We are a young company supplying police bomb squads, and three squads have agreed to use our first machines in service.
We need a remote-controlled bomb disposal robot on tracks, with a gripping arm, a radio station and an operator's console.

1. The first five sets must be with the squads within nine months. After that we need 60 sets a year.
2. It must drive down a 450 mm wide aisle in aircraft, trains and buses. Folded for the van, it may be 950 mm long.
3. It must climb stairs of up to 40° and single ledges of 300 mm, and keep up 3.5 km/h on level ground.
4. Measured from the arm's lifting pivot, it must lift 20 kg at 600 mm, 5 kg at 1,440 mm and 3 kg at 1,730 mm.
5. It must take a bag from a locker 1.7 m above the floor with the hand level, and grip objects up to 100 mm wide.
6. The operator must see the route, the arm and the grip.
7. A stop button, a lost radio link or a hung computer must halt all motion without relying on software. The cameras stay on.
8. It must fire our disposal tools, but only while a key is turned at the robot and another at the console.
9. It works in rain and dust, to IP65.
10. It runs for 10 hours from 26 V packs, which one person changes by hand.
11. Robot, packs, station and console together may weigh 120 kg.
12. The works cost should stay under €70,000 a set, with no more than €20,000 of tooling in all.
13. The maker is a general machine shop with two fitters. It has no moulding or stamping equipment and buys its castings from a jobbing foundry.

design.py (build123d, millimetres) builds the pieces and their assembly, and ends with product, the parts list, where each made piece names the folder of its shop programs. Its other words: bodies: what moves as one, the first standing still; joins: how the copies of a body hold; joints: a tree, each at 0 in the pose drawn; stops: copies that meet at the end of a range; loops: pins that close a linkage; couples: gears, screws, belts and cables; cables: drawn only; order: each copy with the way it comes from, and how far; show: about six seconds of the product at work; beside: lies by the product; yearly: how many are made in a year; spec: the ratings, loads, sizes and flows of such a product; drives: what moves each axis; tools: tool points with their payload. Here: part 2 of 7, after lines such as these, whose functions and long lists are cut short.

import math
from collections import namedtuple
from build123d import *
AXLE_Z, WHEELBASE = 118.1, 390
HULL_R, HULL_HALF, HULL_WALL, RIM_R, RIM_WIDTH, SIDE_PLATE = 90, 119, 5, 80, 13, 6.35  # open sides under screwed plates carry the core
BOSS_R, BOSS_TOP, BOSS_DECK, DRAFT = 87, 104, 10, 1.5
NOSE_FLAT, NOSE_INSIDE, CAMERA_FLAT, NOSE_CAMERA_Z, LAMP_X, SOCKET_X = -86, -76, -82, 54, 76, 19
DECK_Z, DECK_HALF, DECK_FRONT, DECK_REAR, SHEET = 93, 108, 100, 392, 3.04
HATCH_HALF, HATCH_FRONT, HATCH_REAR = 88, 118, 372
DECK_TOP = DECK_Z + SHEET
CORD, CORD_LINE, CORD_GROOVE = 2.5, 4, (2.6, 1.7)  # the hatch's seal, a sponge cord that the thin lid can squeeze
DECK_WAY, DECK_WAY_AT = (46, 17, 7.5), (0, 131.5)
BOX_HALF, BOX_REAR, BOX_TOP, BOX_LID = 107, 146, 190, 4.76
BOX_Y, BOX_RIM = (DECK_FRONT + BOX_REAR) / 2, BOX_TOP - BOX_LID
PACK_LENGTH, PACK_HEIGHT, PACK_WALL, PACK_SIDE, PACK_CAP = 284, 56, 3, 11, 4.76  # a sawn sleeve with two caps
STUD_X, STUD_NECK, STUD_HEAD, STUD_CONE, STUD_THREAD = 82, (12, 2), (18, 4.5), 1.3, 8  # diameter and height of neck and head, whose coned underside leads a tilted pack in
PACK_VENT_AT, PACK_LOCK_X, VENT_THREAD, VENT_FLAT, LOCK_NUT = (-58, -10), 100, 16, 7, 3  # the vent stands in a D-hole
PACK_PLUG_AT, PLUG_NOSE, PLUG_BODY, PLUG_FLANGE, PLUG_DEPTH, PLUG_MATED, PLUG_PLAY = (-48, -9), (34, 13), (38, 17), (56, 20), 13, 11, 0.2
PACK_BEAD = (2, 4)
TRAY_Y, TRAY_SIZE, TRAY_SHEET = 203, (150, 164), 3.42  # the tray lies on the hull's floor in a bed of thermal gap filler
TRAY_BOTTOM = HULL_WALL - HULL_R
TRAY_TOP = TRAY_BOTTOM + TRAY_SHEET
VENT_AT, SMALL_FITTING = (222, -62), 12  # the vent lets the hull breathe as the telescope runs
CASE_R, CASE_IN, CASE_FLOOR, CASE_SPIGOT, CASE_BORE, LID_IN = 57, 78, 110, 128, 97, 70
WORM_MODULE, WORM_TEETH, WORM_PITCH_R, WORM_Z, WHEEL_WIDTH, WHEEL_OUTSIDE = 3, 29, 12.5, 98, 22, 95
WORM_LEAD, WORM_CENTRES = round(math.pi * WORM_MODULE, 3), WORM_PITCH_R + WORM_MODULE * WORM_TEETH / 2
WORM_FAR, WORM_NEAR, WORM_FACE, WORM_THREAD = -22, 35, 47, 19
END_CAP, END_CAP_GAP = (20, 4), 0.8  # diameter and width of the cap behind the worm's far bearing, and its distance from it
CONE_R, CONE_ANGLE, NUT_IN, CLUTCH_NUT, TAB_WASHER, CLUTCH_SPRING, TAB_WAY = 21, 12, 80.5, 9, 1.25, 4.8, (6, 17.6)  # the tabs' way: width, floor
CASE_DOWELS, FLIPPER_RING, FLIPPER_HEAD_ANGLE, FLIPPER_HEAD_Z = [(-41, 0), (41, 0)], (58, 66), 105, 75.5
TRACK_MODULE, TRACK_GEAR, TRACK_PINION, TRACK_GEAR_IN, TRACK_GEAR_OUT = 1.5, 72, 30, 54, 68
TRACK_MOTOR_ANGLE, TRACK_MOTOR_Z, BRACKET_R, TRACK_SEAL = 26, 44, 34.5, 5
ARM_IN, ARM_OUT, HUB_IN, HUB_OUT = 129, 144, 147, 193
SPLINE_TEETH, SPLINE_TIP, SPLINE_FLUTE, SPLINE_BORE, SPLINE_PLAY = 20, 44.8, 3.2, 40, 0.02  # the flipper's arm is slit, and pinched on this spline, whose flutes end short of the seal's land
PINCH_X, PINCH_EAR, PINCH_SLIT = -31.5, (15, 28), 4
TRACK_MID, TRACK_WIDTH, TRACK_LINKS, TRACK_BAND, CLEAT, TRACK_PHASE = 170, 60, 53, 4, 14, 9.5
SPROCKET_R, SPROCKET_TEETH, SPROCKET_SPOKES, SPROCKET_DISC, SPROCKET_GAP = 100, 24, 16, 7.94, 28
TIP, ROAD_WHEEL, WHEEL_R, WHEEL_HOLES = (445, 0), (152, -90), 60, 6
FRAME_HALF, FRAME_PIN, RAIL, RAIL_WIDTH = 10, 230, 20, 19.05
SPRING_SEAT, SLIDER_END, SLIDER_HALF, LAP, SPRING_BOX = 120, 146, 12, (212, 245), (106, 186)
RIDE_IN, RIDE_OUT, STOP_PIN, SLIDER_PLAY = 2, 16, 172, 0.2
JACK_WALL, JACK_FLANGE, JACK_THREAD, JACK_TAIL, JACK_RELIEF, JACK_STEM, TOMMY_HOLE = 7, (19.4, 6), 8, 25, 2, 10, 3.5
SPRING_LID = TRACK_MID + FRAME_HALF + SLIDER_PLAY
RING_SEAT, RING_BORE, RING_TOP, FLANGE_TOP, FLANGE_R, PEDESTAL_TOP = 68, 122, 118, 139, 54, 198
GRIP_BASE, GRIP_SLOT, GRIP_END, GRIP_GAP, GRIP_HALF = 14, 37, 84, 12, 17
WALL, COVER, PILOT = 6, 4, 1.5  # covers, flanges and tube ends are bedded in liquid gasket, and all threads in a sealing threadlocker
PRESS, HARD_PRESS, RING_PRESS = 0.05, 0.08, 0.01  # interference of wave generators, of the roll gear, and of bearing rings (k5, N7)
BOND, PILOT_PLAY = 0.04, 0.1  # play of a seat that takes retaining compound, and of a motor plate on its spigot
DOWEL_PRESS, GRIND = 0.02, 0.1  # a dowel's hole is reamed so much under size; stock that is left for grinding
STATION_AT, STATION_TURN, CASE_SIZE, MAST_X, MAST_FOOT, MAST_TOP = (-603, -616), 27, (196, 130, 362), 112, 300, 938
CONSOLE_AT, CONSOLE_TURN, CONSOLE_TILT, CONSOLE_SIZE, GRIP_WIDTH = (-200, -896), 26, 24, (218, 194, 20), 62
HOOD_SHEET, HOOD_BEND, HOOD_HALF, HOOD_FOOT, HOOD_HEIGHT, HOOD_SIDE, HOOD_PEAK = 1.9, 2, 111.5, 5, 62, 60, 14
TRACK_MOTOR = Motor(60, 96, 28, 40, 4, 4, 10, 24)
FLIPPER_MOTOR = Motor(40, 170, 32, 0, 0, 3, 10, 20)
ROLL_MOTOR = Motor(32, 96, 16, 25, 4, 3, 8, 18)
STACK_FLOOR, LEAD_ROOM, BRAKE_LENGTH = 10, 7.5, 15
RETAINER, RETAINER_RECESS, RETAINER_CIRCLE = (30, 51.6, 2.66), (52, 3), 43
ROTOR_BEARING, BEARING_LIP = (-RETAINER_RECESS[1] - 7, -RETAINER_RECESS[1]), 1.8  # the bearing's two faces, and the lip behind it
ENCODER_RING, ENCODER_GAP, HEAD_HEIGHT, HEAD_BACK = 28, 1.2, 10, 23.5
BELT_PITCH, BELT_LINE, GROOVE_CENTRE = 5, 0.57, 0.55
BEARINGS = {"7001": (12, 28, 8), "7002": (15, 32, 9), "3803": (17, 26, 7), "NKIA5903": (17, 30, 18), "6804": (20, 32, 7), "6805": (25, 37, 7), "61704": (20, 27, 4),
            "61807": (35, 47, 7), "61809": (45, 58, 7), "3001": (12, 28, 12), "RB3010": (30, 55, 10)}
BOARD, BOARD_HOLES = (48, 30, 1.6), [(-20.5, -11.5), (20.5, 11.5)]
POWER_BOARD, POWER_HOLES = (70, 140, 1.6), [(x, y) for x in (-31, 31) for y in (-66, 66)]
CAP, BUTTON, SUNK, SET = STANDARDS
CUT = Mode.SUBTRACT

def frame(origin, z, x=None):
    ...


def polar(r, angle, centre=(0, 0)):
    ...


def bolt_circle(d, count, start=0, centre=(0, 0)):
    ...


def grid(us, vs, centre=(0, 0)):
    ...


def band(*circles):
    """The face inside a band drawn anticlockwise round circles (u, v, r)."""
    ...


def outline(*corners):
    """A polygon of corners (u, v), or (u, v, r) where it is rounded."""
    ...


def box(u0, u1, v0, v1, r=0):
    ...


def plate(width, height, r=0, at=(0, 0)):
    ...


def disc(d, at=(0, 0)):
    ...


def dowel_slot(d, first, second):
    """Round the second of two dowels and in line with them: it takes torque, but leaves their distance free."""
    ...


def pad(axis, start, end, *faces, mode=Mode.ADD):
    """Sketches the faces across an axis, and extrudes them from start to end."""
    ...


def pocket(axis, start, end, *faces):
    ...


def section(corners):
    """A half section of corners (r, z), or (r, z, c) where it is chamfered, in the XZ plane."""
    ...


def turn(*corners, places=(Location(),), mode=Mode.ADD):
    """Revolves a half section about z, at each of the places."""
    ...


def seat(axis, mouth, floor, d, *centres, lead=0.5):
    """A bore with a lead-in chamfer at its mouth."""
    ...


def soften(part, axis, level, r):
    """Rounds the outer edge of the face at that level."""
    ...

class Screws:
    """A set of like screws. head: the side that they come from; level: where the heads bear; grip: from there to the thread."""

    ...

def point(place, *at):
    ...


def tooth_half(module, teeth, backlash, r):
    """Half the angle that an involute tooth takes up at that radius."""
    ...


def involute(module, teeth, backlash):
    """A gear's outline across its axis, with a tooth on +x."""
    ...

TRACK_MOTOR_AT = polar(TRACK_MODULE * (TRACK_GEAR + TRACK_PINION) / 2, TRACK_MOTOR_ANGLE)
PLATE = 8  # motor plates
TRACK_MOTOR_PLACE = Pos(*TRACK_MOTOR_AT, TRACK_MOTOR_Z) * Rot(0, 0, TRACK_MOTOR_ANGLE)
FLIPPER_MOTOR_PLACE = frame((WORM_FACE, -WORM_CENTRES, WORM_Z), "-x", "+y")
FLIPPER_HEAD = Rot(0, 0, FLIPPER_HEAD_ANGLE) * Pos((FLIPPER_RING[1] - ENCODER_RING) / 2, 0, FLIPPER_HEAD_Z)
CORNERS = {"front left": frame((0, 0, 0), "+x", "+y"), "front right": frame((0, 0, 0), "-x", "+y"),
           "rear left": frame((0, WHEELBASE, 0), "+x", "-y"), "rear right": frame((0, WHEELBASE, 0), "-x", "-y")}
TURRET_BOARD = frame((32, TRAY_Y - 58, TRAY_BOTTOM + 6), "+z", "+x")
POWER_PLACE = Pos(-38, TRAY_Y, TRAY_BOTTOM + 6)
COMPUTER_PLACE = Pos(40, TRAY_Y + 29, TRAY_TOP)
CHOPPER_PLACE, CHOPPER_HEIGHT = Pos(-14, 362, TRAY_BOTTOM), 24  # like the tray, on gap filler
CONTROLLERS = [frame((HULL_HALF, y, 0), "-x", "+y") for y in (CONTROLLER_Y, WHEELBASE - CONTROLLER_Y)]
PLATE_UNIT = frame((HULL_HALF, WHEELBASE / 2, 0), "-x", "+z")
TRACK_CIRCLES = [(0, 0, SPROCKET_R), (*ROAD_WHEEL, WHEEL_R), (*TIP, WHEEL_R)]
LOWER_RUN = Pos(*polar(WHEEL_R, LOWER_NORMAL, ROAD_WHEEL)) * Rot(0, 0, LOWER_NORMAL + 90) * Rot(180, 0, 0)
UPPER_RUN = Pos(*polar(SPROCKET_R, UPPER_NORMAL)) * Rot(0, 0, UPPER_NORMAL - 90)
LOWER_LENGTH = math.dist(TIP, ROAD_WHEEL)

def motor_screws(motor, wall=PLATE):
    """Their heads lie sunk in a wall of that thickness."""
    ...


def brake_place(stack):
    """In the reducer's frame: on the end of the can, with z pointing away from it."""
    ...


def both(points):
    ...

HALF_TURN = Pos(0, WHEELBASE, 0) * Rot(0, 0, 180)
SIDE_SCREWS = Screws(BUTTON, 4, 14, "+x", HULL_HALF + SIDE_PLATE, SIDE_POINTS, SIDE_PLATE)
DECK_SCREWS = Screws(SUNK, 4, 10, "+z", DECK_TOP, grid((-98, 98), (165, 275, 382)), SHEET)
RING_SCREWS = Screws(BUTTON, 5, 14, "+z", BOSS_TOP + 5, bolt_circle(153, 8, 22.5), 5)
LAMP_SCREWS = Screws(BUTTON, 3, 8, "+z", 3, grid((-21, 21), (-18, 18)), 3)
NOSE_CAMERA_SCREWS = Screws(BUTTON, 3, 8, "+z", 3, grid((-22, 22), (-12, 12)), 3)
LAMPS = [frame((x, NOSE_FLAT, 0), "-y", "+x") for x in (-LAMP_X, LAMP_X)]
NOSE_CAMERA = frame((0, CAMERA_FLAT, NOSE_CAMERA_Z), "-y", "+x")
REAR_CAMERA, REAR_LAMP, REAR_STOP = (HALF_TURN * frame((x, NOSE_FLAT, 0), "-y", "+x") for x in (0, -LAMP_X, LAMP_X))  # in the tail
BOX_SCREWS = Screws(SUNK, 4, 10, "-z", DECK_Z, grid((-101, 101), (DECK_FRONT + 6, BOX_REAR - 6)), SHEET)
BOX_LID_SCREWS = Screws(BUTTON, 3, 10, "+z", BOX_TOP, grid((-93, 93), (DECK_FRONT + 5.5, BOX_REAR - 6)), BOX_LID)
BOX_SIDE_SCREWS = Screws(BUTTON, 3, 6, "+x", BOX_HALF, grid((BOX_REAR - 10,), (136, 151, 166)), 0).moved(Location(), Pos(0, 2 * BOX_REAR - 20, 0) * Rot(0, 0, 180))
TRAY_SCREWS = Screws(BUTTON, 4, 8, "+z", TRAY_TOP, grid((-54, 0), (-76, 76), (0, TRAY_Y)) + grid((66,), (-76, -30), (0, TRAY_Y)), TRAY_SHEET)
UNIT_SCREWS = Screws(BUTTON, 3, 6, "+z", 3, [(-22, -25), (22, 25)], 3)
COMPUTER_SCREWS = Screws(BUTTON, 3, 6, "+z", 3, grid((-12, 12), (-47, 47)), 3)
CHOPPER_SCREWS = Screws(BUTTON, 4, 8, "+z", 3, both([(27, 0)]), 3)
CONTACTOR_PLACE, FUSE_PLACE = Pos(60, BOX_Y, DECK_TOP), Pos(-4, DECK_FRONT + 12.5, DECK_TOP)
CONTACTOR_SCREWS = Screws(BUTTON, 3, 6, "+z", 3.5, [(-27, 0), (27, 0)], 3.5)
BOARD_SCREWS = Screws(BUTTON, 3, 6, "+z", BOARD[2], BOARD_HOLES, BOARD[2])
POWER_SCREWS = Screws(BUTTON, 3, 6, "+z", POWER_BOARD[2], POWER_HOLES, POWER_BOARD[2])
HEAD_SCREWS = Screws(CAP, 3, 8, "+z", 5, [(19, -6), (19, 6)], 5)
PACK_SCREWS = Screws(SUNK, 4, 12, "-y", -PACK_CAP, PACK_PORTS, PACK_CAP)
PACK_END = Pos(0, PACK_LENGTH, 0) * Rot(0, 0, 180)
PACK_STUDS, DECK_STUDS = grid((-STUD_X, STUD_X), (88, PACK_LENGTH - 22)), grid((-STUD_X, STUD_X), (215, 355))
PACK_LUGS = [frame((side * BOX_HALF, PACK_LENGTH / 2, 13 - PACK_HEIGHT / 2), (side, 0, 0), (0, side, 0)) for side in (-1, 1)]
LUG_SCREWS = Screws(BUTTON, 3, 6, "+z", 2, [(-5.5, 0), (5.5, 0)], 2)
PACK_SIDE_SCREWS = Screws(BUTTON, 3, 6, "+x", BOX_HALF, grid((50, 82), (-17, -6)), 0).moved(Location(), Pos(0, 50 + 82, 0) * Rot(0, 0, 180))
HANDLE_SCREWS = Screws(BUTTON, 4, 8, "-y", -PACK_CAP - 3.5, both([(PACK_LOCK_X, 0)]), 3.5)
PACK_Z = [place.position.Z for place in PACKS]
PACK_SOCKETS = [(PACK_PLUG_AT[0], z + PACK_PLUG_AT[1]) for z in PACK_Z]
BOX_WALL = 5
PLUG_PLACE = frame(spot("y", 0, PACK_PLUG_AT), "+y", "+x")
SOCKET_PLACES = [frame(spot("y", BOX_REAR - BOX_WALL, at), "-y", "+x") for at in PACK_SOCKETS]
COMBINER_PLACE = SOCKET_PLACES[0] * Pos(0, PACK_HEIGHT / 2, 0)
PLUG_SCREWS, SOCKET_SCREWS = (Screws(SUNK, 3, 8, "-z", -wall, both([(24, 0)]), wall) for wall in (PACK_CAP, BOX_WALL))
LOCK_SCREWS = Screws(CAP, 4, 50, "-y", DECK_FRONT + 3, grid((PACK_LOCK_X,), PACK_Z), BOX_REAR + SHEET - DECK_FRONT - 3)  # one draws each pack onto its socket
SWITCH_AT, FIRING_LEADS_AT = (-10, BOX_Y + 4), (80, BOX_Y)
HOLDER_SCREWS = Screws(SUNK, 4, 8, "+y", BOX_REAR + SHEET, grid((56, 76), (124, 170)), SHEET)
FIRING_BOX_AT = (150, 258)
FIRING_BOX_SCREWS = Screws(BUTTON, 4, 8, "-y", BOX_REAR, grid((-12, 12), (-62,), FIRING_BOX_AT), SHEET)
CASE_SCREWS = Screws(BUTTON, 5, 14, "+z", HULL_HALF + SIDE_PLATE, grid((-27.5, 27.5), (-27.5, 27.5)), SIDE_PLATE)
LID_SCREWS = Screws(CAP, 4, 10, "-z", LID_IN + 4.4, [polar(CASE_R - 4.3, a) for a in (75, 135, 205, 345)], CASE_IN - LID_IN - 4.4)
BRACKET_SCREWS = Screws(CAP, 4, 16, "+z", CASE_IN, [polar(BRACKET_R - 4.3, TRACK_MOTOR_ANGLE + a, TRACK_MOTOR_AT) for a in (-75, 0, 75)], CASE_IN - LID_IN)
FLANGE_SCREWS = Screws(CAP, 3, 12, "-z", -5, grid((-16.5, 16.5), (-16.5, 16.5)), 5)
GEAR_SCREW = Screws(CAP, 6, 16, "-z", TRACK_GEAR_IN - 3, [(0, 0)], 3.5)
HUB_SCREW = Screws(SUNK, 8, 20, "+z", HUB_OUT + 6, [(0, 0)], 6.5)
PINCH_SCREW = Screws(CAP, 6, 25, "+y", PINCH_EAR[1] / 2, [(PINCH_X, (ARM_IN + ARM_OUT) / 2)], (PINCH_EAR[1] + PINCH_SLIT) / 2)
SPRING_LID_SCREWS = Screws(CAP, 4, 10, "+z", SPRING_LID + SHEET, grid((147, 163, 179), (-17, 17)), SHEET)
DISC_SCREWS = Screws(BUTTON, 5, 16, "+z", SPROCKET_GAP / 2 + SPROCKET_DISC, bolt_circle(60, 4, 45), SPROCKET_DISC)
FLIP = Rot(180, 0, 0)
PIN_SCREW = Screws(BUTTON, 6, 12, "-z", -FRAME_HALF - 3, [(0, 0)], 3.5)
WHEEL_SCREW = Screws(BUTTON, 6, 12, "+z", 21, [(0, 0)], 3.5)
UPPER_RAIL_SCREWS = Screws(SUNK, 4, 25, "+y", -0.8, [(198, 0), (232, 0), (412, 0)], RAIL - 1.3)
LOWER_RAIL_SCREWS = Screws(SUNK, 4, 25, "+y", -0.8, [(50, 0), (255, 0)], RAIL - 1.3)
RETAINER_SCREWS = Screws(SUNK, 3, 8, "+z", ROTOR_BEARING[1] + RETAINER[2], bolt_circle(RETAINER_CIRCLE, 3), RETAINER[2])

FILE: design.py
HOOK_SCREWS = Screws(CAP, 5, 20, "+y", GRIP_HALF + 12, both([(15, 28)]), 12)  # through the hook's foot and the cap into the body
GRIP_CAMERA_SCREWS = Screws(BUTTON, 3, 8, "-y", -GRIP_HALF - 4, both([(24, 42)]), 4)
FINGER_SCREWS = Screws(SUNK, 3, 8, "+x", 9.66, grid((-7.5, 7.5), (16, 34)), 2.66)
MAST_SCREWS = Screws(CAP, 4, 30, "+x", CASE_SIZE[0] / 2 + 20, grid((-15, 15), (MAST_FOOT + 15,)), 20)
RADIO_LID_SCREWS = Screws(SUNK, 3, 8, "-y", -15, both([(24, 93), (60, 52), (31, 5)]), 3)
CONSOLE_LINK = 50
CONSOLE_SCREWS = Screws(CAP, 4, 14, "-x", CONSOLE_SIZE[0] / 2 - WALL, [(CONSOLE_LINK - 14, 9), (CONSOLE_LINK + 14, 9)], WALL)
HOOD_SCREWS = Screws(BUTTON, 3, 6, "+y", CONSOLE_SIZE[1] + HOOD_SHEET, grid((-80, 0, 80), (10,)), HOOD_SHEET)


# ---------------------------------------------------------------- hull

def stadium(r):
    return band((0, 0, r), (WHEELBASE, 0, r))


def hull_skin(half):
    """The casting's outside, before it is machined: a round-nosed body, the turret boss and the frame of the hatch."""
    lean = math.tan(math.radians(DRAFT))
    with BuildPart() as skin:
        pad("x", -half, half, stadium(HULL_R))
        turn((0, 0), (BOSS_R + (BOSS_TOP - 10) * lean, 0), (BOSS_R - 13 * lean, BOSS_TOP + 3), (0, BOSS_TOP + 3))
        fillet([edge for edge in skin.edges() if (edge @ 0.5).Z < HULL_R + 0.1 and abs((edge @ 0.5).X) < BOSS_R and abs((edge @ 0.5).Y) < HULL_R - 0.1 and (edge @ 0.5).Z > 1
                and edge.geom_type != GeomType.LINE], 3)
        with BuildSketch(Plane.XY.offset(HULL_R - 3)):
            add(box(-DECK_HALF - 2, DECK_HALF + 2, DECK_FRONT - 2, DECK_REAR + 2, 10))
        extrude(amount=DECK_Z - HULL_R + 6, taper=5)
        fillet([edge for edge in skin.edges() if abs((edge @ 0.5).Z - HULL_R) < 0.2 and (edge @ 0.5).Y > DECK_FRONT - 5 and abs((edge @ 0.5).X) < DECK_HALF + 2], 2.5)
    return skin.part


RIM_DEPTH = RIM_WIDTH + 3  # in nose and tail an opening runs on past the rounded corner


def hull_room(half, stock=0):  # what the core leaves hollow, with so much stock on the rims of the side openings
    with BuildPart() as room:
        pad("x", RIM_WIDTH - HULL_HALF, HULL_HALF - RIM_WIDTH, stadium(HULL_R - HULL_WALL))
        turn((0, 0), (BOSS_R - 6, 0), (BOSS_R - 6, BOSS_TOP - BOSS_DECK), (0, BOSS_TOP - BOSS_DECK))
        soften(room, "z", BOSS_TOP - BOSS_DECK, 3)
        pocket("y", NOSE_INSIDE, -HULL_R, plate(2 * HULL_HALF, 2 * BOSS_TOP))
        pocket("y", WHEELBASE - NOSE_INSIDE, WHEELBASE + HULL_R, plate(2 * HULL_HALF, 2 * BOSS_TOP))
        for side in (-1, 1):
            soften(room, "x", side * (HULL_HALF - RIM_WIDTH), 3)
        for side in (-1, 1):
            pad("x", side * (HULL_HALF - RIM_DEPTH), side * half, stadium(RIM_R - stock))
    return room.part


def hatch(wider=0):
    return box(-HATCH_HALF - wider, HATCH_HALF + wider, HATCH_FRONT - wider, HATCH_REAR + wider, 12 + wider)


def make_hull():
    with BuildPart() as hull:
        add(hull_skin(HULL_HALF))
        add(hull_room(HULL_HALF), mode=CUT)
        pocket("z", BOSS_TOP, BOSS_TOP + 5, disc(2 * HULL_R))
        pocket("z", DECK_Z, DECK_Z + 5, box(-HULL_HALF, HULL_HALF, DECK_FRONT - 5, DECK_REAR + 5))
        pocket("z", DECK_Z, RIM_R, hatch())
        pocket("z", DECK_Z, DECK_Z - CORD_GROOVE[1], hatch(CORD_LINE + CORD_GROOVE[0] / 2) - hatch(CORD_LINE - CORD_GROOVE[0] / 2))
        seat("z", BOSS_TOP, BOSS_TOP - BOSS_DECK, RING_BORE)
        pocket("y", NOSE_FLAT, -HULL_R - 5, *[plate(58, 48, 5, (x, 0)) for x in (-LAMP_X, LAMP_X)], *[disc(35, (x, 0)) for x in (-SOCKET_X, SOCKET_X)])
        pocket("y", CAMERA_FLAT, -HULL_R - 5, plate(57, 37, 5, (0, NOSE_CAMERA_Z)))
        pocket("y", -HULL_R, NOSE_INSIDE + 3, *[disc(24, at) for at in [*both([(LAMP_X, 0), (SOCKET_X, 0)]), (0, NOSE_CAMERA_Z)]])
        pocket("y", WHEELBASE - NOSE_FLAT, WHEELBASE + HULL_R + 5, plate(58, 48, 5, (LAMP_X, 0)), plate(57, 37, 5), disc(35, (-LAMP_X, 0)))
        pocket("y", WHEELBASE + HULL_R, WHEELBASE - NOSE_INSIDE - 3, disc(24, (LAMP_X, 0)), disc(24), disc(16, (-LAMP_X, 0)))
        LAMP_SCREWS.moved(*LAMPS, REAR_LAMP).tap()
        NOSE_CAMERA_SCREWS.moved(NOSE_CAMERA).tap(through=12)
        NOSE_CAMERA_SCREWS.moved(REAR_CAMERA).tap()
        TRAY_SCREWS.tap(through=HULL_WALL)
        CHOPPER_SCREWS.moved(CHOPPER_PLACE).tap(through=HULL_WALL)
        SIDE_SCREWS.moved(Location(), HALF_TURN).tap()
        DECK_SCREWS.tap(through=9)
        RING_SCREWS.tap(through=BOSS_DECK)
    return hull.part


def make_side_plate():
    with BuildPart() as side:
        pad("x", HULL_HALF, HULL_HALF + SIDE_PLATE, stadium(HULL_R))
        for axle in (0, WHEELBASE):
            pocket("x", HULL_HALF, HULL_HALF + SIDE_PLATE, disc(66.3, (axle, 0)), *[disc(8 - DOWEL_PRESS, (axle + u, v)) for u, v in CASE_DOWELS])  # the dowels take the flippers' torque
        pocket("x", HULL_HALF, HULL_HALF + SIDE_PLATE, disc(SMALL_FITTING, VENT_AT))
        UNIT_SCREWS.moved(*CONTROLLERS).tap()
        CONTACTOR_SCREWS.moved(PLATE_UNIT).tap()
        SIDE_SCREWS.clear()
        CASE_SCREWS.moved(CORNERS["front left"], CORNERS["rear left"]).clear()
    return side.part


def make_deck_lid():
    with BuildPart() as lid:
        pad("z", DECK_Z, DECK_TOP, box(-DECK_HALF, DECK_HALF, DECK_FRONT, DECK_REAR, 8))
        pocket("z", DECK_Z, DECK_TOP, plate(*DECK_WAY, DECK_WAY_AT))
        for screws in (DECK_SCREWS, BOX_SCREWS):
            screws.clear()
        pocket("z", DECK_Z, DECK_TOP, *[disc(5.5, at) for at in DECK_STUDS])
        CONTACTOR_SCREWS.moved(CONTACTOR_PLACE, FUSE_PLACE).tap(through=SHEET)
    return lid.part


def standoff_holes(screws):
    """Holes for self-clinching standoffs under these screws."""
    turn((0, -screws.grip), (2.1, -screws.grip), (2.1, -screws.grip - 6), (0, -screws.grip - 6), places=screws.places, mode=CUT)


def make_electronics_tray():
    with BuildPart() as tray:
        pad("z", TRAY_BOTTOM, TRAY_TOP, plate(*TRAY_SIZE, 6, (0, TRAY_Y)))
        TRAY_SCREWS.clear()
        COMPUTER_SCREWS.moved(COMPUTER_PLACE).tap(through=TRAY_SHEET)
        standoff_holes(POWER_SCREWS.moved(POWER_PLACE))
        standoff_holes(BOARD_SCREWS.moved(TURRET_BOARD))
    return tray.part


def d_face(at=(0, 0), play=0, corner=2):
    """A fitting's threaded barrel with its flat, or the hole for it."""
    with BuildSketch() as face:
        Circle(VENT_THREAD / 2 + play)
        add(box(-VENT_THREAD, VENT_THREAD, VENT_FLAT + play, VENT_THREAD), mode=CUT)
        fillet(face.vertices().group_by(Axis.Y)[-1], corner)
    return face.sketch.face().moved(Pos(*at))


def plug_face(size, play=0, at=(0, 0)):
    return plate(size[0] + 2 * play, size[1] + 2 * play, 4 + play, at)


def box_face():
    return box(-BOX_HALF, BOX_HALF, DECK_FRONT, BOX_REAR, 5)


def make_power_box():
    with BuildPart() as power:
        pad("z", DECK_TOP, BOX_RIM, box_face())
        pocket("z", DECK_TOP, BOX_RIM, box(12 - BOX_HALF, BOX_HALF - 12, DECK_FRONT + 3, BOX_REAR - BOX_WALL, 18))
        pocket("y", BOX_REAR, BOX_REAR - BOX_WALL, *[plug_face(PLUG_BODY, PLUG_PLAY, at) for at in PACK_SOCKETS])  # battery sockets
        SOCKET_SCREWS.moved(*SOCKET_PLACES, COMBINER_PLACE).clear()
        for screws in (BOX_SCREWS, BOX_LID_SCREWS, BOX_SIDE_SCREWS):
            screws.tap()
        LOCK_SCREWS.clear(sunk=3)
        pocket("y", DECK_FRONT, BOX_REAR, *[disc(5, (PACK_LOCK_X, z)) for z in PACK_Z])  # wide enough for so deep a drill
        HOLDER_SCREWS.tap(through=7)
    return power.part


def make_power_box_lid():
    """Comes off to reach the fuses."""
    with BuildPart() as lid:
        pad("z", BOX_RIM, BOX_TOP, box_face())
        soften(lid, "z", BOX_TOP, 2)
        pocket("z", BOX_RIM, BOX_TOP, disc(16, SWITCH_AT), disc(12, FIRING_LEADS_AT))  # main switch and firing leads
        BOX_LID_SCREWS.clear()
    return lid.part


def pack_room(inset=0, headroom=0):
    w, h, rib, step = BOX_HALF - PACK_SIDE - inset, PACK_HEIGHT / 2 - PACK_WALL, STUD_X - 12 - inset, PACK_HEIGHT / 2 - STUD_THREAD - inset
    quarter = [(w, step, 1), (rib, step, 2), (rib, h, 1)]
    return outline(*[(sx * u, min(sz * v, h - headroom), r) for sx, sz in ((1, 1), (-1, 1), (-1, -1), (1, -1)) for u, v, r in quarter[::sx * sz]])


def battery_profile():
    """An extruded sleeve with grooves along its top and a bead along its foot; by the two T-slots underneath it slides onto the studs of the deck, or of the pack below."""
    under = (0, -PACK_HEIGHT / 2)
    slots = [plate(STUD_NECK[0] + 0.6, 2 * STUD_NECK[1], 0, at) for at in grid((-STUD_X, STUD_X), (0,), under)]
    slots += [box(x - STUD_HEAD[0] / 2 - 0.4, x + STUD_HEAD[0] / 2 + 0.4, z + STUD_NECK[1] - 0.3, z + STUD_HEAD[1] + 0.5) for x, z in grid((-STUD_X, STUD_X), (0,), under)]
    bead = box(-BOX_HALF - PACK_BEAD[0], BOX_HALF + PACK_BEAD[0], under[1], under[1] + PACK_BEAD[1], 1)
    return (plate(2 * BOX_HALF, PACK_HEIGHT, 3) + bead - pack_room() - slots - [plate(5, 1, 0, at) for at in grid((-66, -24, 24, 66), (PACK_HEIGHT / 2,))]).face()


def make_battery_shell():
    with BuildPart() as shell:
        pad("y", 0, PACK_LENGTH, battery_profile())
        PACK_SCREWS.moved(Location(), PACK_END).tap()
        LUG_SCREWS.moved(*PACK_LUGS).tap()
        PACK_SIDE_SCREWS.tap()
        pocket("z", PACK_HEIGHT / 2 - STUD_THREAD, PACK_HEIGHT / 2, *[disc(5, at) for at in PACK_STUDS])
    return shell.part


def pack_cap(opening, *screws):
    with BuildPart() as cap:
        pad("y", -PACK_CAP, 0, plate(2 * BOX_HALF, PACK_HEIGHT, 3))
        pocket("y", -PACK_CAP, 0, *[plate(STUD_HEAD[0] + 1, 2 * STUD_HEAD[1] + 1, 0, (x, -PACK_HEIGHT / 2)) for x in (-STUD_X, STUD_X)])
        pocket("y", -PACK_CAP, 0, opening)
        HANDLE_SCREWS.tap(through=PACK_CAP)  # in front, one of these takes the lock screw
        for each in (PACK_SCREWS, *screws):
            each.clear()
    return cap.part


def make_battery_cap():
    return pack_cap(d_face(PACK_VENT_AT, 0.1))


def make_battery_plug_cap():
    return pack_cap(plug_face(PLUG_NOSE, PLUG_PLAY, PACK_PLUG_AT), PLUG_SCREWS.moved(PLUG_PLACE))


def make_tool_holder():
    x = FIRING_BOX_AT[0]
    with BuildPart() as holder:
        pad("y", BOX_REAR, BOX_REAR + SHEET, outline((46, 114, 5), (BOX_HALF, 114, 30), (x + 20, 132, 36), (x + 20, 280, 6), (x - 19, 280, 6), (x - 19, BOX_TOP, 10), (46, BOX_TOP, 5)))
        pocket("y", BOX_REAR, BOX_REAR + SHEET, plate(15, 64, 4, (x, 238)))
        HOLDER_SCREWS.clear()
        LOCK_SCREWS.clear()
        FIRING_BOX_SCREWS.clear()
    return holder.part


def make_drive_board():
    with BuildPart() as board:
        pad("z", 0, BOARD[2], plate(*BOARD[:2]))
        pocket("z", 0, BOARD[2], *[disc(3.2, at) for at in BOARD_HOLES])
    return board.part


def make_power_board():
    with BuildPart() as board:
        pad("z", 0, POWER_BOARD[2], plate(*POWER_BOARD[:2]))
        pocket("z", 0, POWER_BOARD[2], *[disc(3.2, at) for at in POWER_HOLES])
    return board.part


# ---------------------------------------------------------------- corner drives

def make_gear_case():
    worm_at, (_, far, width) = (-WORM_CENTRES, WORM_Z), BEARINGS["7001"]
    with BuildPart() as case:
        pad("z", CASE_IN, HULL_HALF, band((0, 0, CASE_R), (-30.5, -69, 3), (-8, -74, 3), (WORM_FACE - 2, -75, 2), (WORM_FACE + 7, -18, 2)))
        pocket("z", CASE_IN, HULL_HALF, outline((WORM_FACE, -80), (64, -80), (64, -18), (WORM_FACE, -32, 8)))
        pad("z", HULL_HALF, CASE_SPIGOT, disc(66))
        seat("z", CASE_IN, CASE_FLOOR, CASE_BORE)
        seat("z", CASE_FLOOR, HULL_HALF, 58 - RING_PRESS)
        seat("z", CASE_SPIGOT, CASE_SPIGOT - 7, 58 - RING_PRESS)
        pocket("z", HULL_HALF, CASE_SPIGOT, disc(54))
        seat("x", WORM_FACE, WORM_FAR + 2, BEARINGS["7002"][1] - RING_PRESS, worm_at)
        pocket("x", WORM_FAR + 2, WORM_FAR - width, disc(far - RING_PRESS, worm_at))
        pocket("x", WORM_FAR - width, -CASE_R, disc(END_CAP[0], worm_at))  # an anvil backs the inner ring through here while the worm is pressed in
        seat("z", HULL_HALF, CASE_FLOOR, 8, CASE_DOWELS[0], lead=0.3)
        pocket("z", HULL_HALF, CASE_FLOOR + 1, dowel_slot(8, *CASE_DOWELS))
        CASE_SCREWS.tap(through=HULL_HALF - CASE_FLOOR)
        LID_SCREWS.tap()
        FLANGE_SCREWS.moved(FLIPPER_MOTOR_PLACE).tap()
    return case.part

def make_gear_case_lid():
    with BuildPart() as lid:
        pad("z", LID_IN, CASE_IN, band((0, 0, CASE_R), (*TRACK_MOTOR_AT, BRACKET_R + 1)))
        turn((0, CASE_IN), (CASE_BORE / 2 - 0.02, CASE_IN), (CASE_BORE / 2 - 0.02, CASE_IN + 2, 0.5), (0, CASE_IN + 2))
        seat("z", CASE_IN + 2, CASE_IN - 5, 47 - RING_PRESS)
        pocket("z", LID_IN, CASE_IN, disc(42), disc(36, polar(3, TRACK_MOTOR_ANGLE, TRACK_MOTOR_AT)))
        pocket("z", FLIPPER_HEAD_Z, CASE_IN + 2, *[face.moved(Pos(0, 0, -FLIPPER_HEAD_Z) * FLIPPER_HEAD) for face in (box(13, HEAD_BACK + 1.5, -12, 12, 3), box(20, 45, -2, 2))])
        HEAD_SCREWS.moved(FLIPPER_HEAD).tap(through=FLIPPER_HEAD_Z - LID_IN)
        LID_SCREWS.clear(sunk=4.4)
        BRACKET_SCREWS.clear()
    return lid.part


def make_track_motor_bracket():
    with BuildPart() as bracket:
        pad("z", TRACK_MOTOR_Z, LID_IN, disc(2 * BRACKET_R, TRACK_MOTOR_AT))
        pocket("z", TRACK_MOTOR_Z + PLATE, LID_IN, disc(51, TRACK_MOTOR_AT), disc(132))
        seat("z", TRACK_MOTOR_Z, TRACK_MOTOR_Z + PLATE, TRACK_MOTOR.pilot, TRACK_MOTOR_AT)
        motor_screws(TRACK_MOTOR).moved(TRACK_MOTOR_PLACE).clear(sunk=4.4)
        BRACKET_SCREWS.tap()
    return bracket.part


# The slip clutch: a disc spring presses the worm wheel onto a cone with 16 kN, and it slips at 260 N m. The nut sets this;
# a keyed thrust washer keeps the spring's drag off it, and a tab washer locks it
NUT_FACE = NUT_IN + CLUTCH_NUT
THRUST_IN = NUT_FACE + TAB_WASHER
SPRING_FACE = THRUST_IN + SHEET
WHEEL_IN, WHEEL_OUT = SPRING_FACE + CLUTCH_SPRING, WORM_Z + WHEEL_WIDTH / 2


def cone(z):
    return CONE_R + (z - WHEEL_IN) * math.tan(math.radians(CONE_ANGLE)), z


# The sprocket overhangs a needle bearing with a row of balls, for 14 kN at rest; a double-row bearing behind the gear takes the counter force. Each takes the thrust one way
GEAR_BEARING, SPROCKET_BEARING = (72, 72 + BEARINGS["3803"][2]), (ARM_OUT - TRACK_SEAL - BEARINGS["NKIA5903"][2], ARM_OUT - TRACK_SEAL)


def flutes(play=0):
    r = SPLINE_TIP / 2
    return [band(*[(*polar(reach, 360 * k / SPLINE_TEETH), SPLINE_FLUTE / 2 - play) for reach in (r - GROOVE_CENTRE, r + 1)]) for k in range(SPLINE_TEETH)]


def make_flipper_shaft():
    """Hollow, for the track's shaft with its two bearings and its lip seal."""
    inner, outer = ((BEARINGS[number][1] - RING_PRESS) / 2 for number in ("3803", "NKIA5903"))
    small, large = ((BEARINGS[number][0] + RING_PRESS) / 2 for number in ("61807", "61809"))
    (width, floor), relief, (start, shoulder), (bottom, mouth), tip = TAB_WAY, NUT_FACE + 1, GEAR_BEARING, SPROCKET_BEARING, SPLINE_TIP / 2
    with BuildPart() as shaft:
        turn((inner, start, 0.5), (small, start, 0.5), (small, 80), (20, 80, 1), (20, relief), (18.8, relief), (18.8, relief + 2), (20, relief + 2), (20, WHEEL_IN - 0.4),
             cone(WHEEL_IN - 0.4), cone(WHEEL_OUT + 2), (24.5, WHEEL_OUT + 2), (24.5, 112), (large, 112), (large, CASE_SPIGOT), (tip, ARM_IN), (tip, ARM_OUT, 1),
             (16, ARM_OUT, 0.5), (16, mouth), (outer, mouth, 0.3), (outer, bottom), (13, bottom), (13, 105), (11.5, 102), (11.5, shoulder), (inner, shoulder))
        for side in (-1, 1):
            pocket("y", side * floor, side * 20, band((0, start, width / 2), (0, SPRING_FACE + 0.5, width / 2)))
        pocket("z", ARM_IN, ARM_OUT, *flutes())
    return shaft.part


def keyed_ring(d, tabs):
    """A washer's face, with a tab for each of the shaft's ways that lies on these sides."""
    width, floor = TAB_WAY
    return (disc(d) - (disc(40.3) - [plate(width - 0.3, 6, 0, (0, side * (floor + 3.2))) for side in tabs])).face()


def make_thrust_washer():
    with BuildPart() as washer:
        pad("z", THRUST_IN, SPRING_FACE, keyed_ring(58, (-1, 1)))
    return washer.part


WORM_BACKLASH, SPUR_BACKLASH = 0.45, 0.08
WORM_TIP, WORM_ROOT, WORM_NECK, WORM_GROOVE, WORM_END = WORM_PITCH_R + WORM_MODULE, WORM_PITCH_R - 1.2 * WORM_MODULE, 8.7, 2.1, WORM_NEAR + 8.5
WORM_BORE, WORM_CREST = FLIPPER_MOTOR.shaft + 0.03, WORM_THREAD - (WORM_TIP - WORM_NECK)  # the thread runs out on cones, which leave it no feather edge
WORM_KEY = 14
WORM_JOURNALS = [(BEARINGS["7001"][0] + RING_PRESS, WORM_FAR - BEARINGS["7001"][2], WORM_FAR), (BEARINGS["7002"][0] + RING_PRESS, WORM_NEAR, WORM_END)]


def worm_blank(stock=0):
    """With so much stock on the journals, which are ground."""
    (far, end, _), (near, *_), bore, floor = *WORM_JOURNALS, WORM_BORE / 2, WORM_FACE - FLIPPER_MOTOR.shaft_length - 1
    far, near = far / 2 + stock, near / 2 + stock
    with BuildPart() as blank:
        turn((0, end), (far, end, 0.5 + stock), (far, WORM_FAR), (WORM_NECK, WORM_FAR), (WORM_NECK, -WORM_THREAD), (WORM_TIP, -WORM_CREST), (WORM_TIP, WORM_CREST),
             (WORM_NECK, WORM_THREAD), (WORM_NECK, WORM_NEAR), (near, WORM_NEAR), (near, WORM_END, 0.5 + stock), (bore, WORM_END, 0.3), (bore, floor), (0, floor))
    return blank.part


def make_worm():
    top = WORM_GROOVE / 2 + (WORM_TIP + 0.2 - WORM_ROOT) * math.tan(math.radians(20))
    groove = section([(WORM_ROOT, -WORM_GROOVE / 2), (WORM_TIP + 0.2, -top), (WORM_TIP + 0.2, top), (WORM_ROOT, WORM_GROOVE / 2)])
    one_turn = Solid.sweep(groove, Wire([Edge.make_helix(WORM_LEAD, WORM_LEAD, WORM_PITCH_R)]), is_frenet=True)
    with BuildPart() as worm:
        add(worm_blank().rotate(Axis.Z, 90))
        for k in range(-3, 3):
            add(one_turn.moved(Pos(0, 0, k * WORM_LEAD)), mode=CUT, clean=False)
        keyway(3, FLIPPER_MOTOR.shaft / 2, WORM_END - WORM_KEY, WORM_END)
    return worm.part


def make_worm_wheel():
    """Its rim is throated round the worm. Each gap is drawn as one sweep of a cutter that leans by the lead angle"""
    half, recess, throat, cutter = WHEEL_WIDTH / 2, WHEEL_IN - WORM_Z, WORM_PITCH_R - WORM_MODULE, WORM_PITCH_R + 12
    pitch_r, lean = WORM_CENTRES - WORM_PITCH_R, math.degrees(math.atan(WORM_MODULE / 2 / (WORM_PITCH_R - 2)))
    flank = [polar(r, 180 / WORM_TEETH - tooth_half(WORM_MODULE, WORM_TEETH, WORM_BACKLASH, r)) for r in (pitch_r - 1.25 * WORM_MODULE, pitch_r, pitch_r + 1.5 * WORM_MODULE)]
    other = [(u, -v) for u, v in flank]
    gap = Face(Wire([Edge.make_three_point_arc(*flank), Edge.make_line(flank[-1], other[-1]), Edge.make_three_point_arc(*other[::-1]), Edge.make_line(other[0], flank[0])]))
    gash = Solid.revolve(gap, 360, Axis((pitch_r + cutter, 0, 0), (0, 1, 0))).rotate(Axis.X, -lean)
    with BuildPart() as wheel:
        turn((CONE_R, recess), (35.3, recess), (35.3, -half), (WHEEL_OUTSIDE / 2, -half, 2), (WHEEL_OUTSIDE / 2, half, 2), (cone(WHEEL_OUT)[0], half))
        Torus(WORM_CENTRES, throat, mode=CUT)
        add([gash.rotate(Axis.Z, 360 * (k + 0.5) / WORM_TEETH - 90) for k in range(WORM_TEETH)], mode=CUT)
    return wheel.part


KEYS = {"Gear key": (5, 14, 8.5, 63), "Hub key": (6, 28, 10, TRACK_MID), "Roll key": (2, 8, ROLL_MOTOR.shaft / 2, 13.5)}  # DIN 6885 A: width, length, shaft radius, middle


def key_face(name):
    width, length, _, middle = KEYS[name]
    return band((0, middle - (length - width) / 2, width / 2), (0, middle + (length - width) / 2, width / 2))


def key_seats(*names):
    for name in names:
        width, _, r, _ = KEYS[name]
        pocket("x", r - 0.6 * width, r + 1, key_face(name))


def make_track_shaft():
    journal, (start, end), (bottom, collar) = (BEARINGS["3803"][0] + RING_PRESS) / 2, GEAR_BEARING, SPROCKET_BEARING
    with BuildPart() as shaft:
        turn((0, TRACK_GEAR_IN + 0.5), (8.49, TRACK_GEAR_IN + 0.5, 0.5), (8.49, start - 0.5), (journal, start), (journal, end), (8.45, end + 1), (8.45, bottom - 1), (journal, bottom), (journal, collar),
             (10.5, collar), (10.5, collar + 0.5), (12, collar + 0.5), (12, HUB_IN, 0.8), (9.99, HUB_IN), (9.99, HUB_OUT - 0.5, 0.5), (0, HUB_OUT - 0.5))
        key_seats("Gear key", "Hub key")
        GEAR_SCREW.tap()
        HUB_SCREW.tap()
    return shaft.part


SPACER_BORE = 17.1


def make_bearing_spacer():
    """The gear's screw clamps it between the inner rings."""
    with BuildPart() as spacer:
        turn((SPACER_BORE / 2, GEAR_BEARING[1], 0.3), (9.9, GEAR_BEARING[1]), (9.9, SPROCKET_BEARING[0]), (SPACER_BORE / 2, SPROCKET_BEARING[0], 0.3))
    return spacer.part


def keyway_top(width, r):
    return round(r + 0.4 * width + 0.3, 2)


def keyway(width, r, start, end):
    pocket("z", start, end, box(0, keyway_top(width, r), -width / 2, width / 2))


def track_gear_blank(stock=0):
    """With so much stock in the bore, which is ground."""
    bore = 8.5 - stock
    with BuildPart() as blank:
        tip = TRACK_MODULE * (TRACK_GEAR / 2 + 1)
        turn((bore, TRACK_GEAR_IN, 0.5 + stock), (tip, TRACK_GEAR_IN), (tip, TRACK_GEAR_OUT), (13, TRACK_GEAR_OUT), (13, 71), (9.9, 71), (9.9, 72), (bore, 72, 0.3 + stock))
        pocket("z", TRACK_GEAR_IN, TRACK_GEAR_OUT, *[disc(25, at) for at in bolt_circle(62, 6, 30)])
    return blank.part


def make_track_gear():
    with BuildPart() as gear:
        add(track_gear_blank())
        pad("z", TRACK_GEAR_IN, 72, involute(TRACK_MODULE, TRACK_GEAR, SPUR_BACKLASH), mode=Mode.INTERSECT)
        keyway(5, 8.5, TRACK_GEAR_IN, 72)
    return gear.part


def pinion(module, teeth, bore, start, end, stock=0):
    with BuildPart() as gear:
        pad("z", start, end, involute(module, teeth, SPUR_BACKLASH))
        seat("z", start, end, bore - 2 * stock, lead=0.3 + stock)
    return gear.part


PINION_SPAN = (9, 24)


def make_track_pinion():
    with BuildPart() as gear:
        add(pinion(TRACK_MODULE, TRACK_PINION, TRACK_MOTOR.shaft, *PINION_SPAN))
        keyway(3, TRACK_MOTOR.shaft / 2, *PINION_SPAN)
    return gear.part


def make_shaft_washer():
    with BuildPart() as washer:
        turn((3.3, TRACK_GEAR_IN - 3), (12.5, TRACK_GEAR_IN - 3, 0.5), (12.5, TRACK_GEAR_IN), (3.3, TRACK_GEAR_IN))
    return washer.part


# ---------------------------------------------------------------- flippers

def flipper_arm_blank():
    """Before its spline is broached and its hub is slit."""
    (start, end), (ear, across) = SPRING_BOX, PINCH_EAR
    with BuildPart() as arm:
        pad("z", ARM_IN, ARM_OUT, band((0, 0, 35), (start, -20, 2), (start, 20, 2)))
        pocket("z", ARM_IN, ARM_OUT, *[plate(2 * ear, across, 2.5, (PINCH_X - ear / 2, side * across)) for side in (-1, 1)])
        pad("z", ARM_IN, ARM_OUT, plate(ear, across, 2, (PINCH_X, 0)))
        pad("z", ARM_IN, SPRING_LID, box(start, end, -22, 22, 3))
        pocket("y", -25, 25, outline((start + 24, ARM_IN), (end + 1, ARM_IN), (end + 1, TRACK_MID - 16), (start + 49, TRACK_MID - 16, 12)))
        pocket("z", TRACK_MID - FRAME_HALF, SPRING_LID, box(start + JACK_WALL, end + 5, -SLIDER_HALF - SLIDER_PLAY / 2, SLIDER_HALF + SLIDER_PLAY / 2, 3.5))
        pocket("z", ARM_IN, TRACK_MID, disc(6 - DOWEL_PRESS, (STOP_PIN, 0)))
        pocket("x", start, start + JACK_WALL, disc(JACK_THREAD, (0, TRACK_MID)))
        pocket("z", ARM_IN, ARM_OUT, disc(SPLINE_BORE), band((50, 0, 14), (86, 0, 10)))
        PINCH_SCREW.clear()
        PINCH_SCREW.tap(through=across - PINCH_SCREW.grip)
        SPRING_LID_SCREWS.tap()
    return arm.part


def spline_hole():
    return (disc(SPLINE_TIP + 2 * SPLINE_PLAY) - flutes(SPLINE_PLAY)).face()


def make_flipper_arm():
    with BuildPart() as arm:
        add(flipper_arm_blank())
        pocket("z", ARM_IN, ARM_OUT, spline_hole(), box(PINCH_X - PINCH_EAR[0], 0, -PINCH_SLIT / 2, PINCH_SLIT / 2))
    return arm.part


def make_jack_screw():  # turned by a pin in the holes of its flange; a polyamide patch on its thread keeps it set
    (flange, thick), r, stem, end = JACK_FLANGE, JACK_THREAD / 2, JACK_STEM / 2, SLIDER_END - SPRING_SEAT - RIDE_IN
    with BuildPart() as jack:
        turn((0, -thick - JACK_TAIL), (r, -thick - JACK_TAIL, 0.8), (r, -thick - JACK_RELIEF), (r - 0.9, -thick - JACK_RELIEF), (r - 0.9, -thick), (flange / 2, -thick, 0.3), (flange / 2, 0, 0.3),
             (stem, 0), (stem, end, 0.8), (0, end))
        turn((0, stem - 1), (TOMMY_HOLE / 2, stem), (TOMMY_HOLE / 2, flange), (0, flange), places=[Rot(0, 0, a) * frame((0, 0, -thick / 2), "+x") for a in range(0, 360, 60)], mode=CUT)
    return jack.part


def make_spring_lid():
    with BuildPart() as lid:
        pad("z", SPRING_LID, SPRING_LID + SHEET, box(140, SPRING_BOX[1], -23, 23, 3))
        SPRING_LID_SCREWS.clear()
    return lid.part


def make_slider():
    with BuildPart() as slider:
        pad("z", -FRAME_HALF, FRAME_HALF, outline((SLIDER_END, -SLIDER_HALF, 1), (LAP[1], -SLIDER_HALF, 6), (LAP[1], SLIDER_HALF, 6), (SLIDER_END, SLIDER_HALF, 1)))
        pocket("z", 0, FRAME_HALF, box(LAP[0] - 0.1, LAP[1], -SLIDER_HALF, SLIDER_HALF))
        pocket("z", -FRAME_HALF, 0, disc(10, (FRAME_PIN, 0)))
        pocket("z", -FRAME_HALF, FRAME_HALF, band((STOP_PIN - RIDE_OUT + 0.5, 0, 3.5), (STOP_PIN + RIDE_IN + 1, 0, 3.5)))
    return slider.part


def on_run(run, *corners):
    return [(*point(run, u, v, 0)[:2], *r) for u, v, *r in corners]


def make_flipper_frame():
    end = LOWER_LENGTH
    with BuildPart() as body:
        pad("z", -FRAME_HALF, FRAME_HALF, outline(
            *on_run(LOWER_RUN, (-20, -80, 18), (-20, -RAIL, 18), (end + 20, -RAIL, 18)), (466, 14, 12), *on_run(UPPER_RUN, (432, -RAIL, 4), (402, -RAIL, 2), (402, -52, 8)),
            (383, -21, 20), (314, -44, 6), (254, -4, 6), (249, 20, 6), *on_run(UPPER_RUN, (223, -RAIL - 11.5, 6), (240, -RAIL - 11.5, 2), (240, -RAIL, 1), (190, -RAIL, 1), (190, -RAIL - 11.5, 2), (206, -RAIL - 11.5, 6)),
            (LAP[0] + 8, 24, 6), (LAP[0], 16, 3), (LAP[0], -18, 3), (224, -22, 6), (246, -58, 6), (238, -72, 6), (196, -84, 6), *on_run(LOWER_RUN, (20, -80, 12))))
        web = outline(*on_run(LOWER_RUN, (62, -RAIL - 4, 4.5), (end - 35, -RAIL - 4, 4.5), (end - 35, -46, 4.5)), (314, -48.5, 6), (254, -9, 4.5), (236, -26, 4.5), (251, -58, 6), (241, -76, 6), (208, -86, 4.5))
        pocket("z", 4, FRAME_HALF, web)
        pocket("z", -4, -FRAME_HALF, web)
        pocket("z", 0, -FRAME_HALF, box(LAP[0] - 10, LAP[1] + 0.1, -SLIDER_HALF - 0.03, SLIDER_HALF + 0.03, 5))
        pocket("z", 0, FRAME_HALF, disc(10, (FRAME_PIN, 0)))
        pocket("z", -FRAME_HALF, FRAME_HALF, disc(8, (FRAME_PIN + 9, 21)))
        seat("z", FRAME_HALF, -6, 28 + BOND, TIP, ROAD_WHEEL)
        pocket("z", -6, -FRAME_HALF, disc(24, TIP), disc(24, ROAD_WHEEL))
        UPPER_RAIL_SCREWS.moved(UPPER_RUN).tap()
        LOWER_RAIL_SCREWS.moved(LOWER_RUN).tap()
    return body.part


def make_frame_pin():
    with BuildPart() as pin:
        turn((0, 0.5 - FRAME_HALF), (4.98, 0.5 - FRAME_HALF, 0.5), (4.98, FRAME_HALF), (12.5, FRAME_HALF), (12.5, FRAME_HALF + 7, 1.5),
             (4, FRAME_HALF + 7), (4, FRAME_HALF + 4), (0, FRAME_HALF + 1.6))
        PIN_SCREW.tap()
    return pin.part


def guide_rail(start, end, screws):
    with BuildPart() as rail:
        pad("z", -RAIL_WIDTH / 2, RAIL_WIDTH / 2, outline((start, -RAIL), (end, -RAIL), (end, -5, 2), (end - 20, -0.3), (start + 20, -0.3), (start, -5, 2)))
        screws.clear(sunk=0.5, beyond=1)
    return rail.part


def make_upper_rail():
    return guide_rail(60, 440, UPPER_RAIL_SCREWS)


def make_lower_rail():
    return guide_rail(15, LOWER_LENGTH - 15, LOWER_RAIL_SCREWS)


def make_idler_wheel():
    with BuildPart() as wheel:
        turn((6, 6, 0.3), (8.2, 6), (8.2, 11), (14, 11), (14, 18), (WHEEL_R, 18, 1), (WHEEL_R, 27, 1), (12, 27, 0.5), (12, 21), (3.3, 21), (3.3, 18), (6, 18))
        pocket("z", 25.5, 27, disc(2 * WHEEL_R - 8) - disc(32))
        pocket("z", 18, 27, *[disc(30, at) for at in bolt_circle(74, WHEEL_HOLES)])
    return wheel.part


def make_idler_axle():
    with BuildPart() as axle:
        turn((0, -17.5), (5.995, -17.5, 0.5), (5.995, 17.5, 0.5), (0, 17.5))
        WHEEL_SCREW.moved(Location(), FLIP).tap()
    return axle.part


def make_sprocket_hub():
    half, gap = (HUB_OUT - HUB_IN) / 2, SPROCKET_GAP / 2
    with BuildPart() as hub:
        turn((10, -half, 0.5), (21, -half, 0.5), (21, -gap), (36, -gap, 0.5), (36, gap, 0.5), (21, gap), (21, half, 0.5), (10, half, 0.5))
        keyway(6, 10, -half, half)
        DISC_SCREWS.moved(Location(), FLIP).tap()
    return hub.part


def make_sprocket_disc():
    pitch, spoke = 360 / SPROCKET_TEETH, 360 / SPROCKET_SPOKES
    teeth = [outline(*[polar(r, pitch * k + a) for r, a in ((SPROCKET_R - 1, -2.7), (SPROCKET_R + 3.5, -1.3), (SPROCKET_R + 3.5, 1.3), (SPROCKET_R - 1, 2.7))]) for k in range(SPROCKET_TEETH)]
    windows = [outline(*[(*polar(r, spoke * (k + 0.5) + a), corner) for r, a, corner in ((39, -7.2, 3), (89, -9.5, 4), (89, 9.5, 4), (39, 7.2, 3))]) for k in range(SPROCKET_SPOKES)]
    with BuildPart() as sprocket:
        pad("z", SPROCKET_GAP / 2, SPROCKET_GAP / 2 + SPROCKET_DISC, disc(2 * SPROCKET_R), *teeth)
        pocket("z", SPROCKET_GAP / 2, SPROCKET_GAP / 2 + SPROCKET_DISC, disc(42.3), *windows)
        DISC_SCREWS.clear()
    return sprocket.part


def make_hub_cap():
    with BuildPart() as cap:
        turn((0, HUB_OUT), (22, HUB_OUT), (22, HUB_OUT + 2), (14, HUB_OUT + 6), (0, HUB_OUT + 6))
        HUB_SCREW.clear()
    return cap.part


def track_stations(shift):
    """A frame at each link along the line of the pins: x along the track, y outward."""
    line = band(*[(u, v, r + TRACK_BAND) for u, v, r in TRACK_CIRCLES]).outer_wire()
    first = line.param_at_point(polar(SPROCKET_R + TRACK_BAND, 180 + TRACK_PHASE))
    along = [(first + (k + shift) / TRACK_LINKS) % 1 for k in range(TRACK_LINKS)]
    return [Location(Plane(line.position_at(t), x_dir=-line.tangent_at(t), z_dir=(0, 0, 1))) for t in along]


def make_track():
    """A modular belt: pinned links, each with a rubber cleat, two pockets for the sprocket's teeth, and two lugs that straddle the rails."""
    half, mid = TRACK_WIDTH / 2, (SPROCKET_GAP + SPROCKET_DISC) / 2
    cleat = Solid.make_loft([Wire.make_polygon([(x * w, y, z * h) for x, z in ((-1, -1), (1, -1), (1, 1), (-1, 1))]) for y, w, h in ((1, 9.5, half - 1), (CLEAT, 4.5, half - 4))], ruled=True)
    knuckle = Solid.make_cylinder(3.7, TRACK_WIDTH, Plane.XY.offset(-half))
    lugs = [Solid.make_box(10, 7, 3, Plane((-5, -10, z - 1.5))) for z in (-RAIL_WIDTH / 2 - 2.1, RAIL_WIDTH / 2 + 2.1)]
    notches = [Solid.make_box(12, 5.4, 9.4, Plane((-6, -5.2, z - 4.7))) for z in (-mid, mid)]
    with BuildPart() as track:
        pad("z", 0.7 - half, half - 0.7, band(*[(u, v, r + TRACK_BAND + 2.5) for u, v, r in TRACK_CIRCLES]) - band(*TRACK_CIRCLES))
        add([part.moved(place) for place in track_stations(0) for part in (cleat, *lugs)] + [knuckle.moved(place) for place in track_stations(0.5)])
        add([notch.moved(place) for place in track_stations(0) for notch in notches], mode=CUT)
    return track.part


# ---------------------------------------------------------------- turret

def motor_can(stack, level):
    """The half section of the can behind a reducer whose back lies at that level, from the can's root round to the bearing seat and the retainer's recess."""
    floor, end, ring = level - STACK_FLOOR, level + brake_place(stack).position.Z, (stack.bearing - RING_PRESS) / 2
    (shoulder, mouth), recess = (level + z for z in ROTOR_BEARING), RETAINER_RECESS[0] / 2
    return [(stack.can / 2, floor), (stack.can / 2, end, 0.5), (stack.stator / 2, end, 0.5), (stack.stator / 2, floor - 3), (stack.stator / 2 - 2, floor - 3), (stack.stator / 2 - 2, shoulder - BEARING_LIP),
            (stack.bearing / 2 - 2, shoulder - BEARING_LIP), (stack.bearing / 2 - 2, shoulder), (ring, shoulder), (ring, mouth, 0.5), (recess, mouth), (recess, level, 0.5)]


def make_bearing_retainer():
    (bore, d, thick), face = RETAINER, ROTOR_BEARING[1]
    with BuildPart() as retainer:
        pad("z", face, face + thick, disc(d) - disc(bore))
        RETAINER_SCREWS.clear()
    return retainer.part


def stator_lead(stack, level):
    """An open notch toward +x in the end of the can: the motor's lead leaves the back of the stator and is laid into it."""
    end = level + brake_place(stack).position.Z
    pocket("z", end, end + LEAD_ROOM - 1, box(stack.stator / 2 - 2, stack.can / 2 + 2, -3, 3))
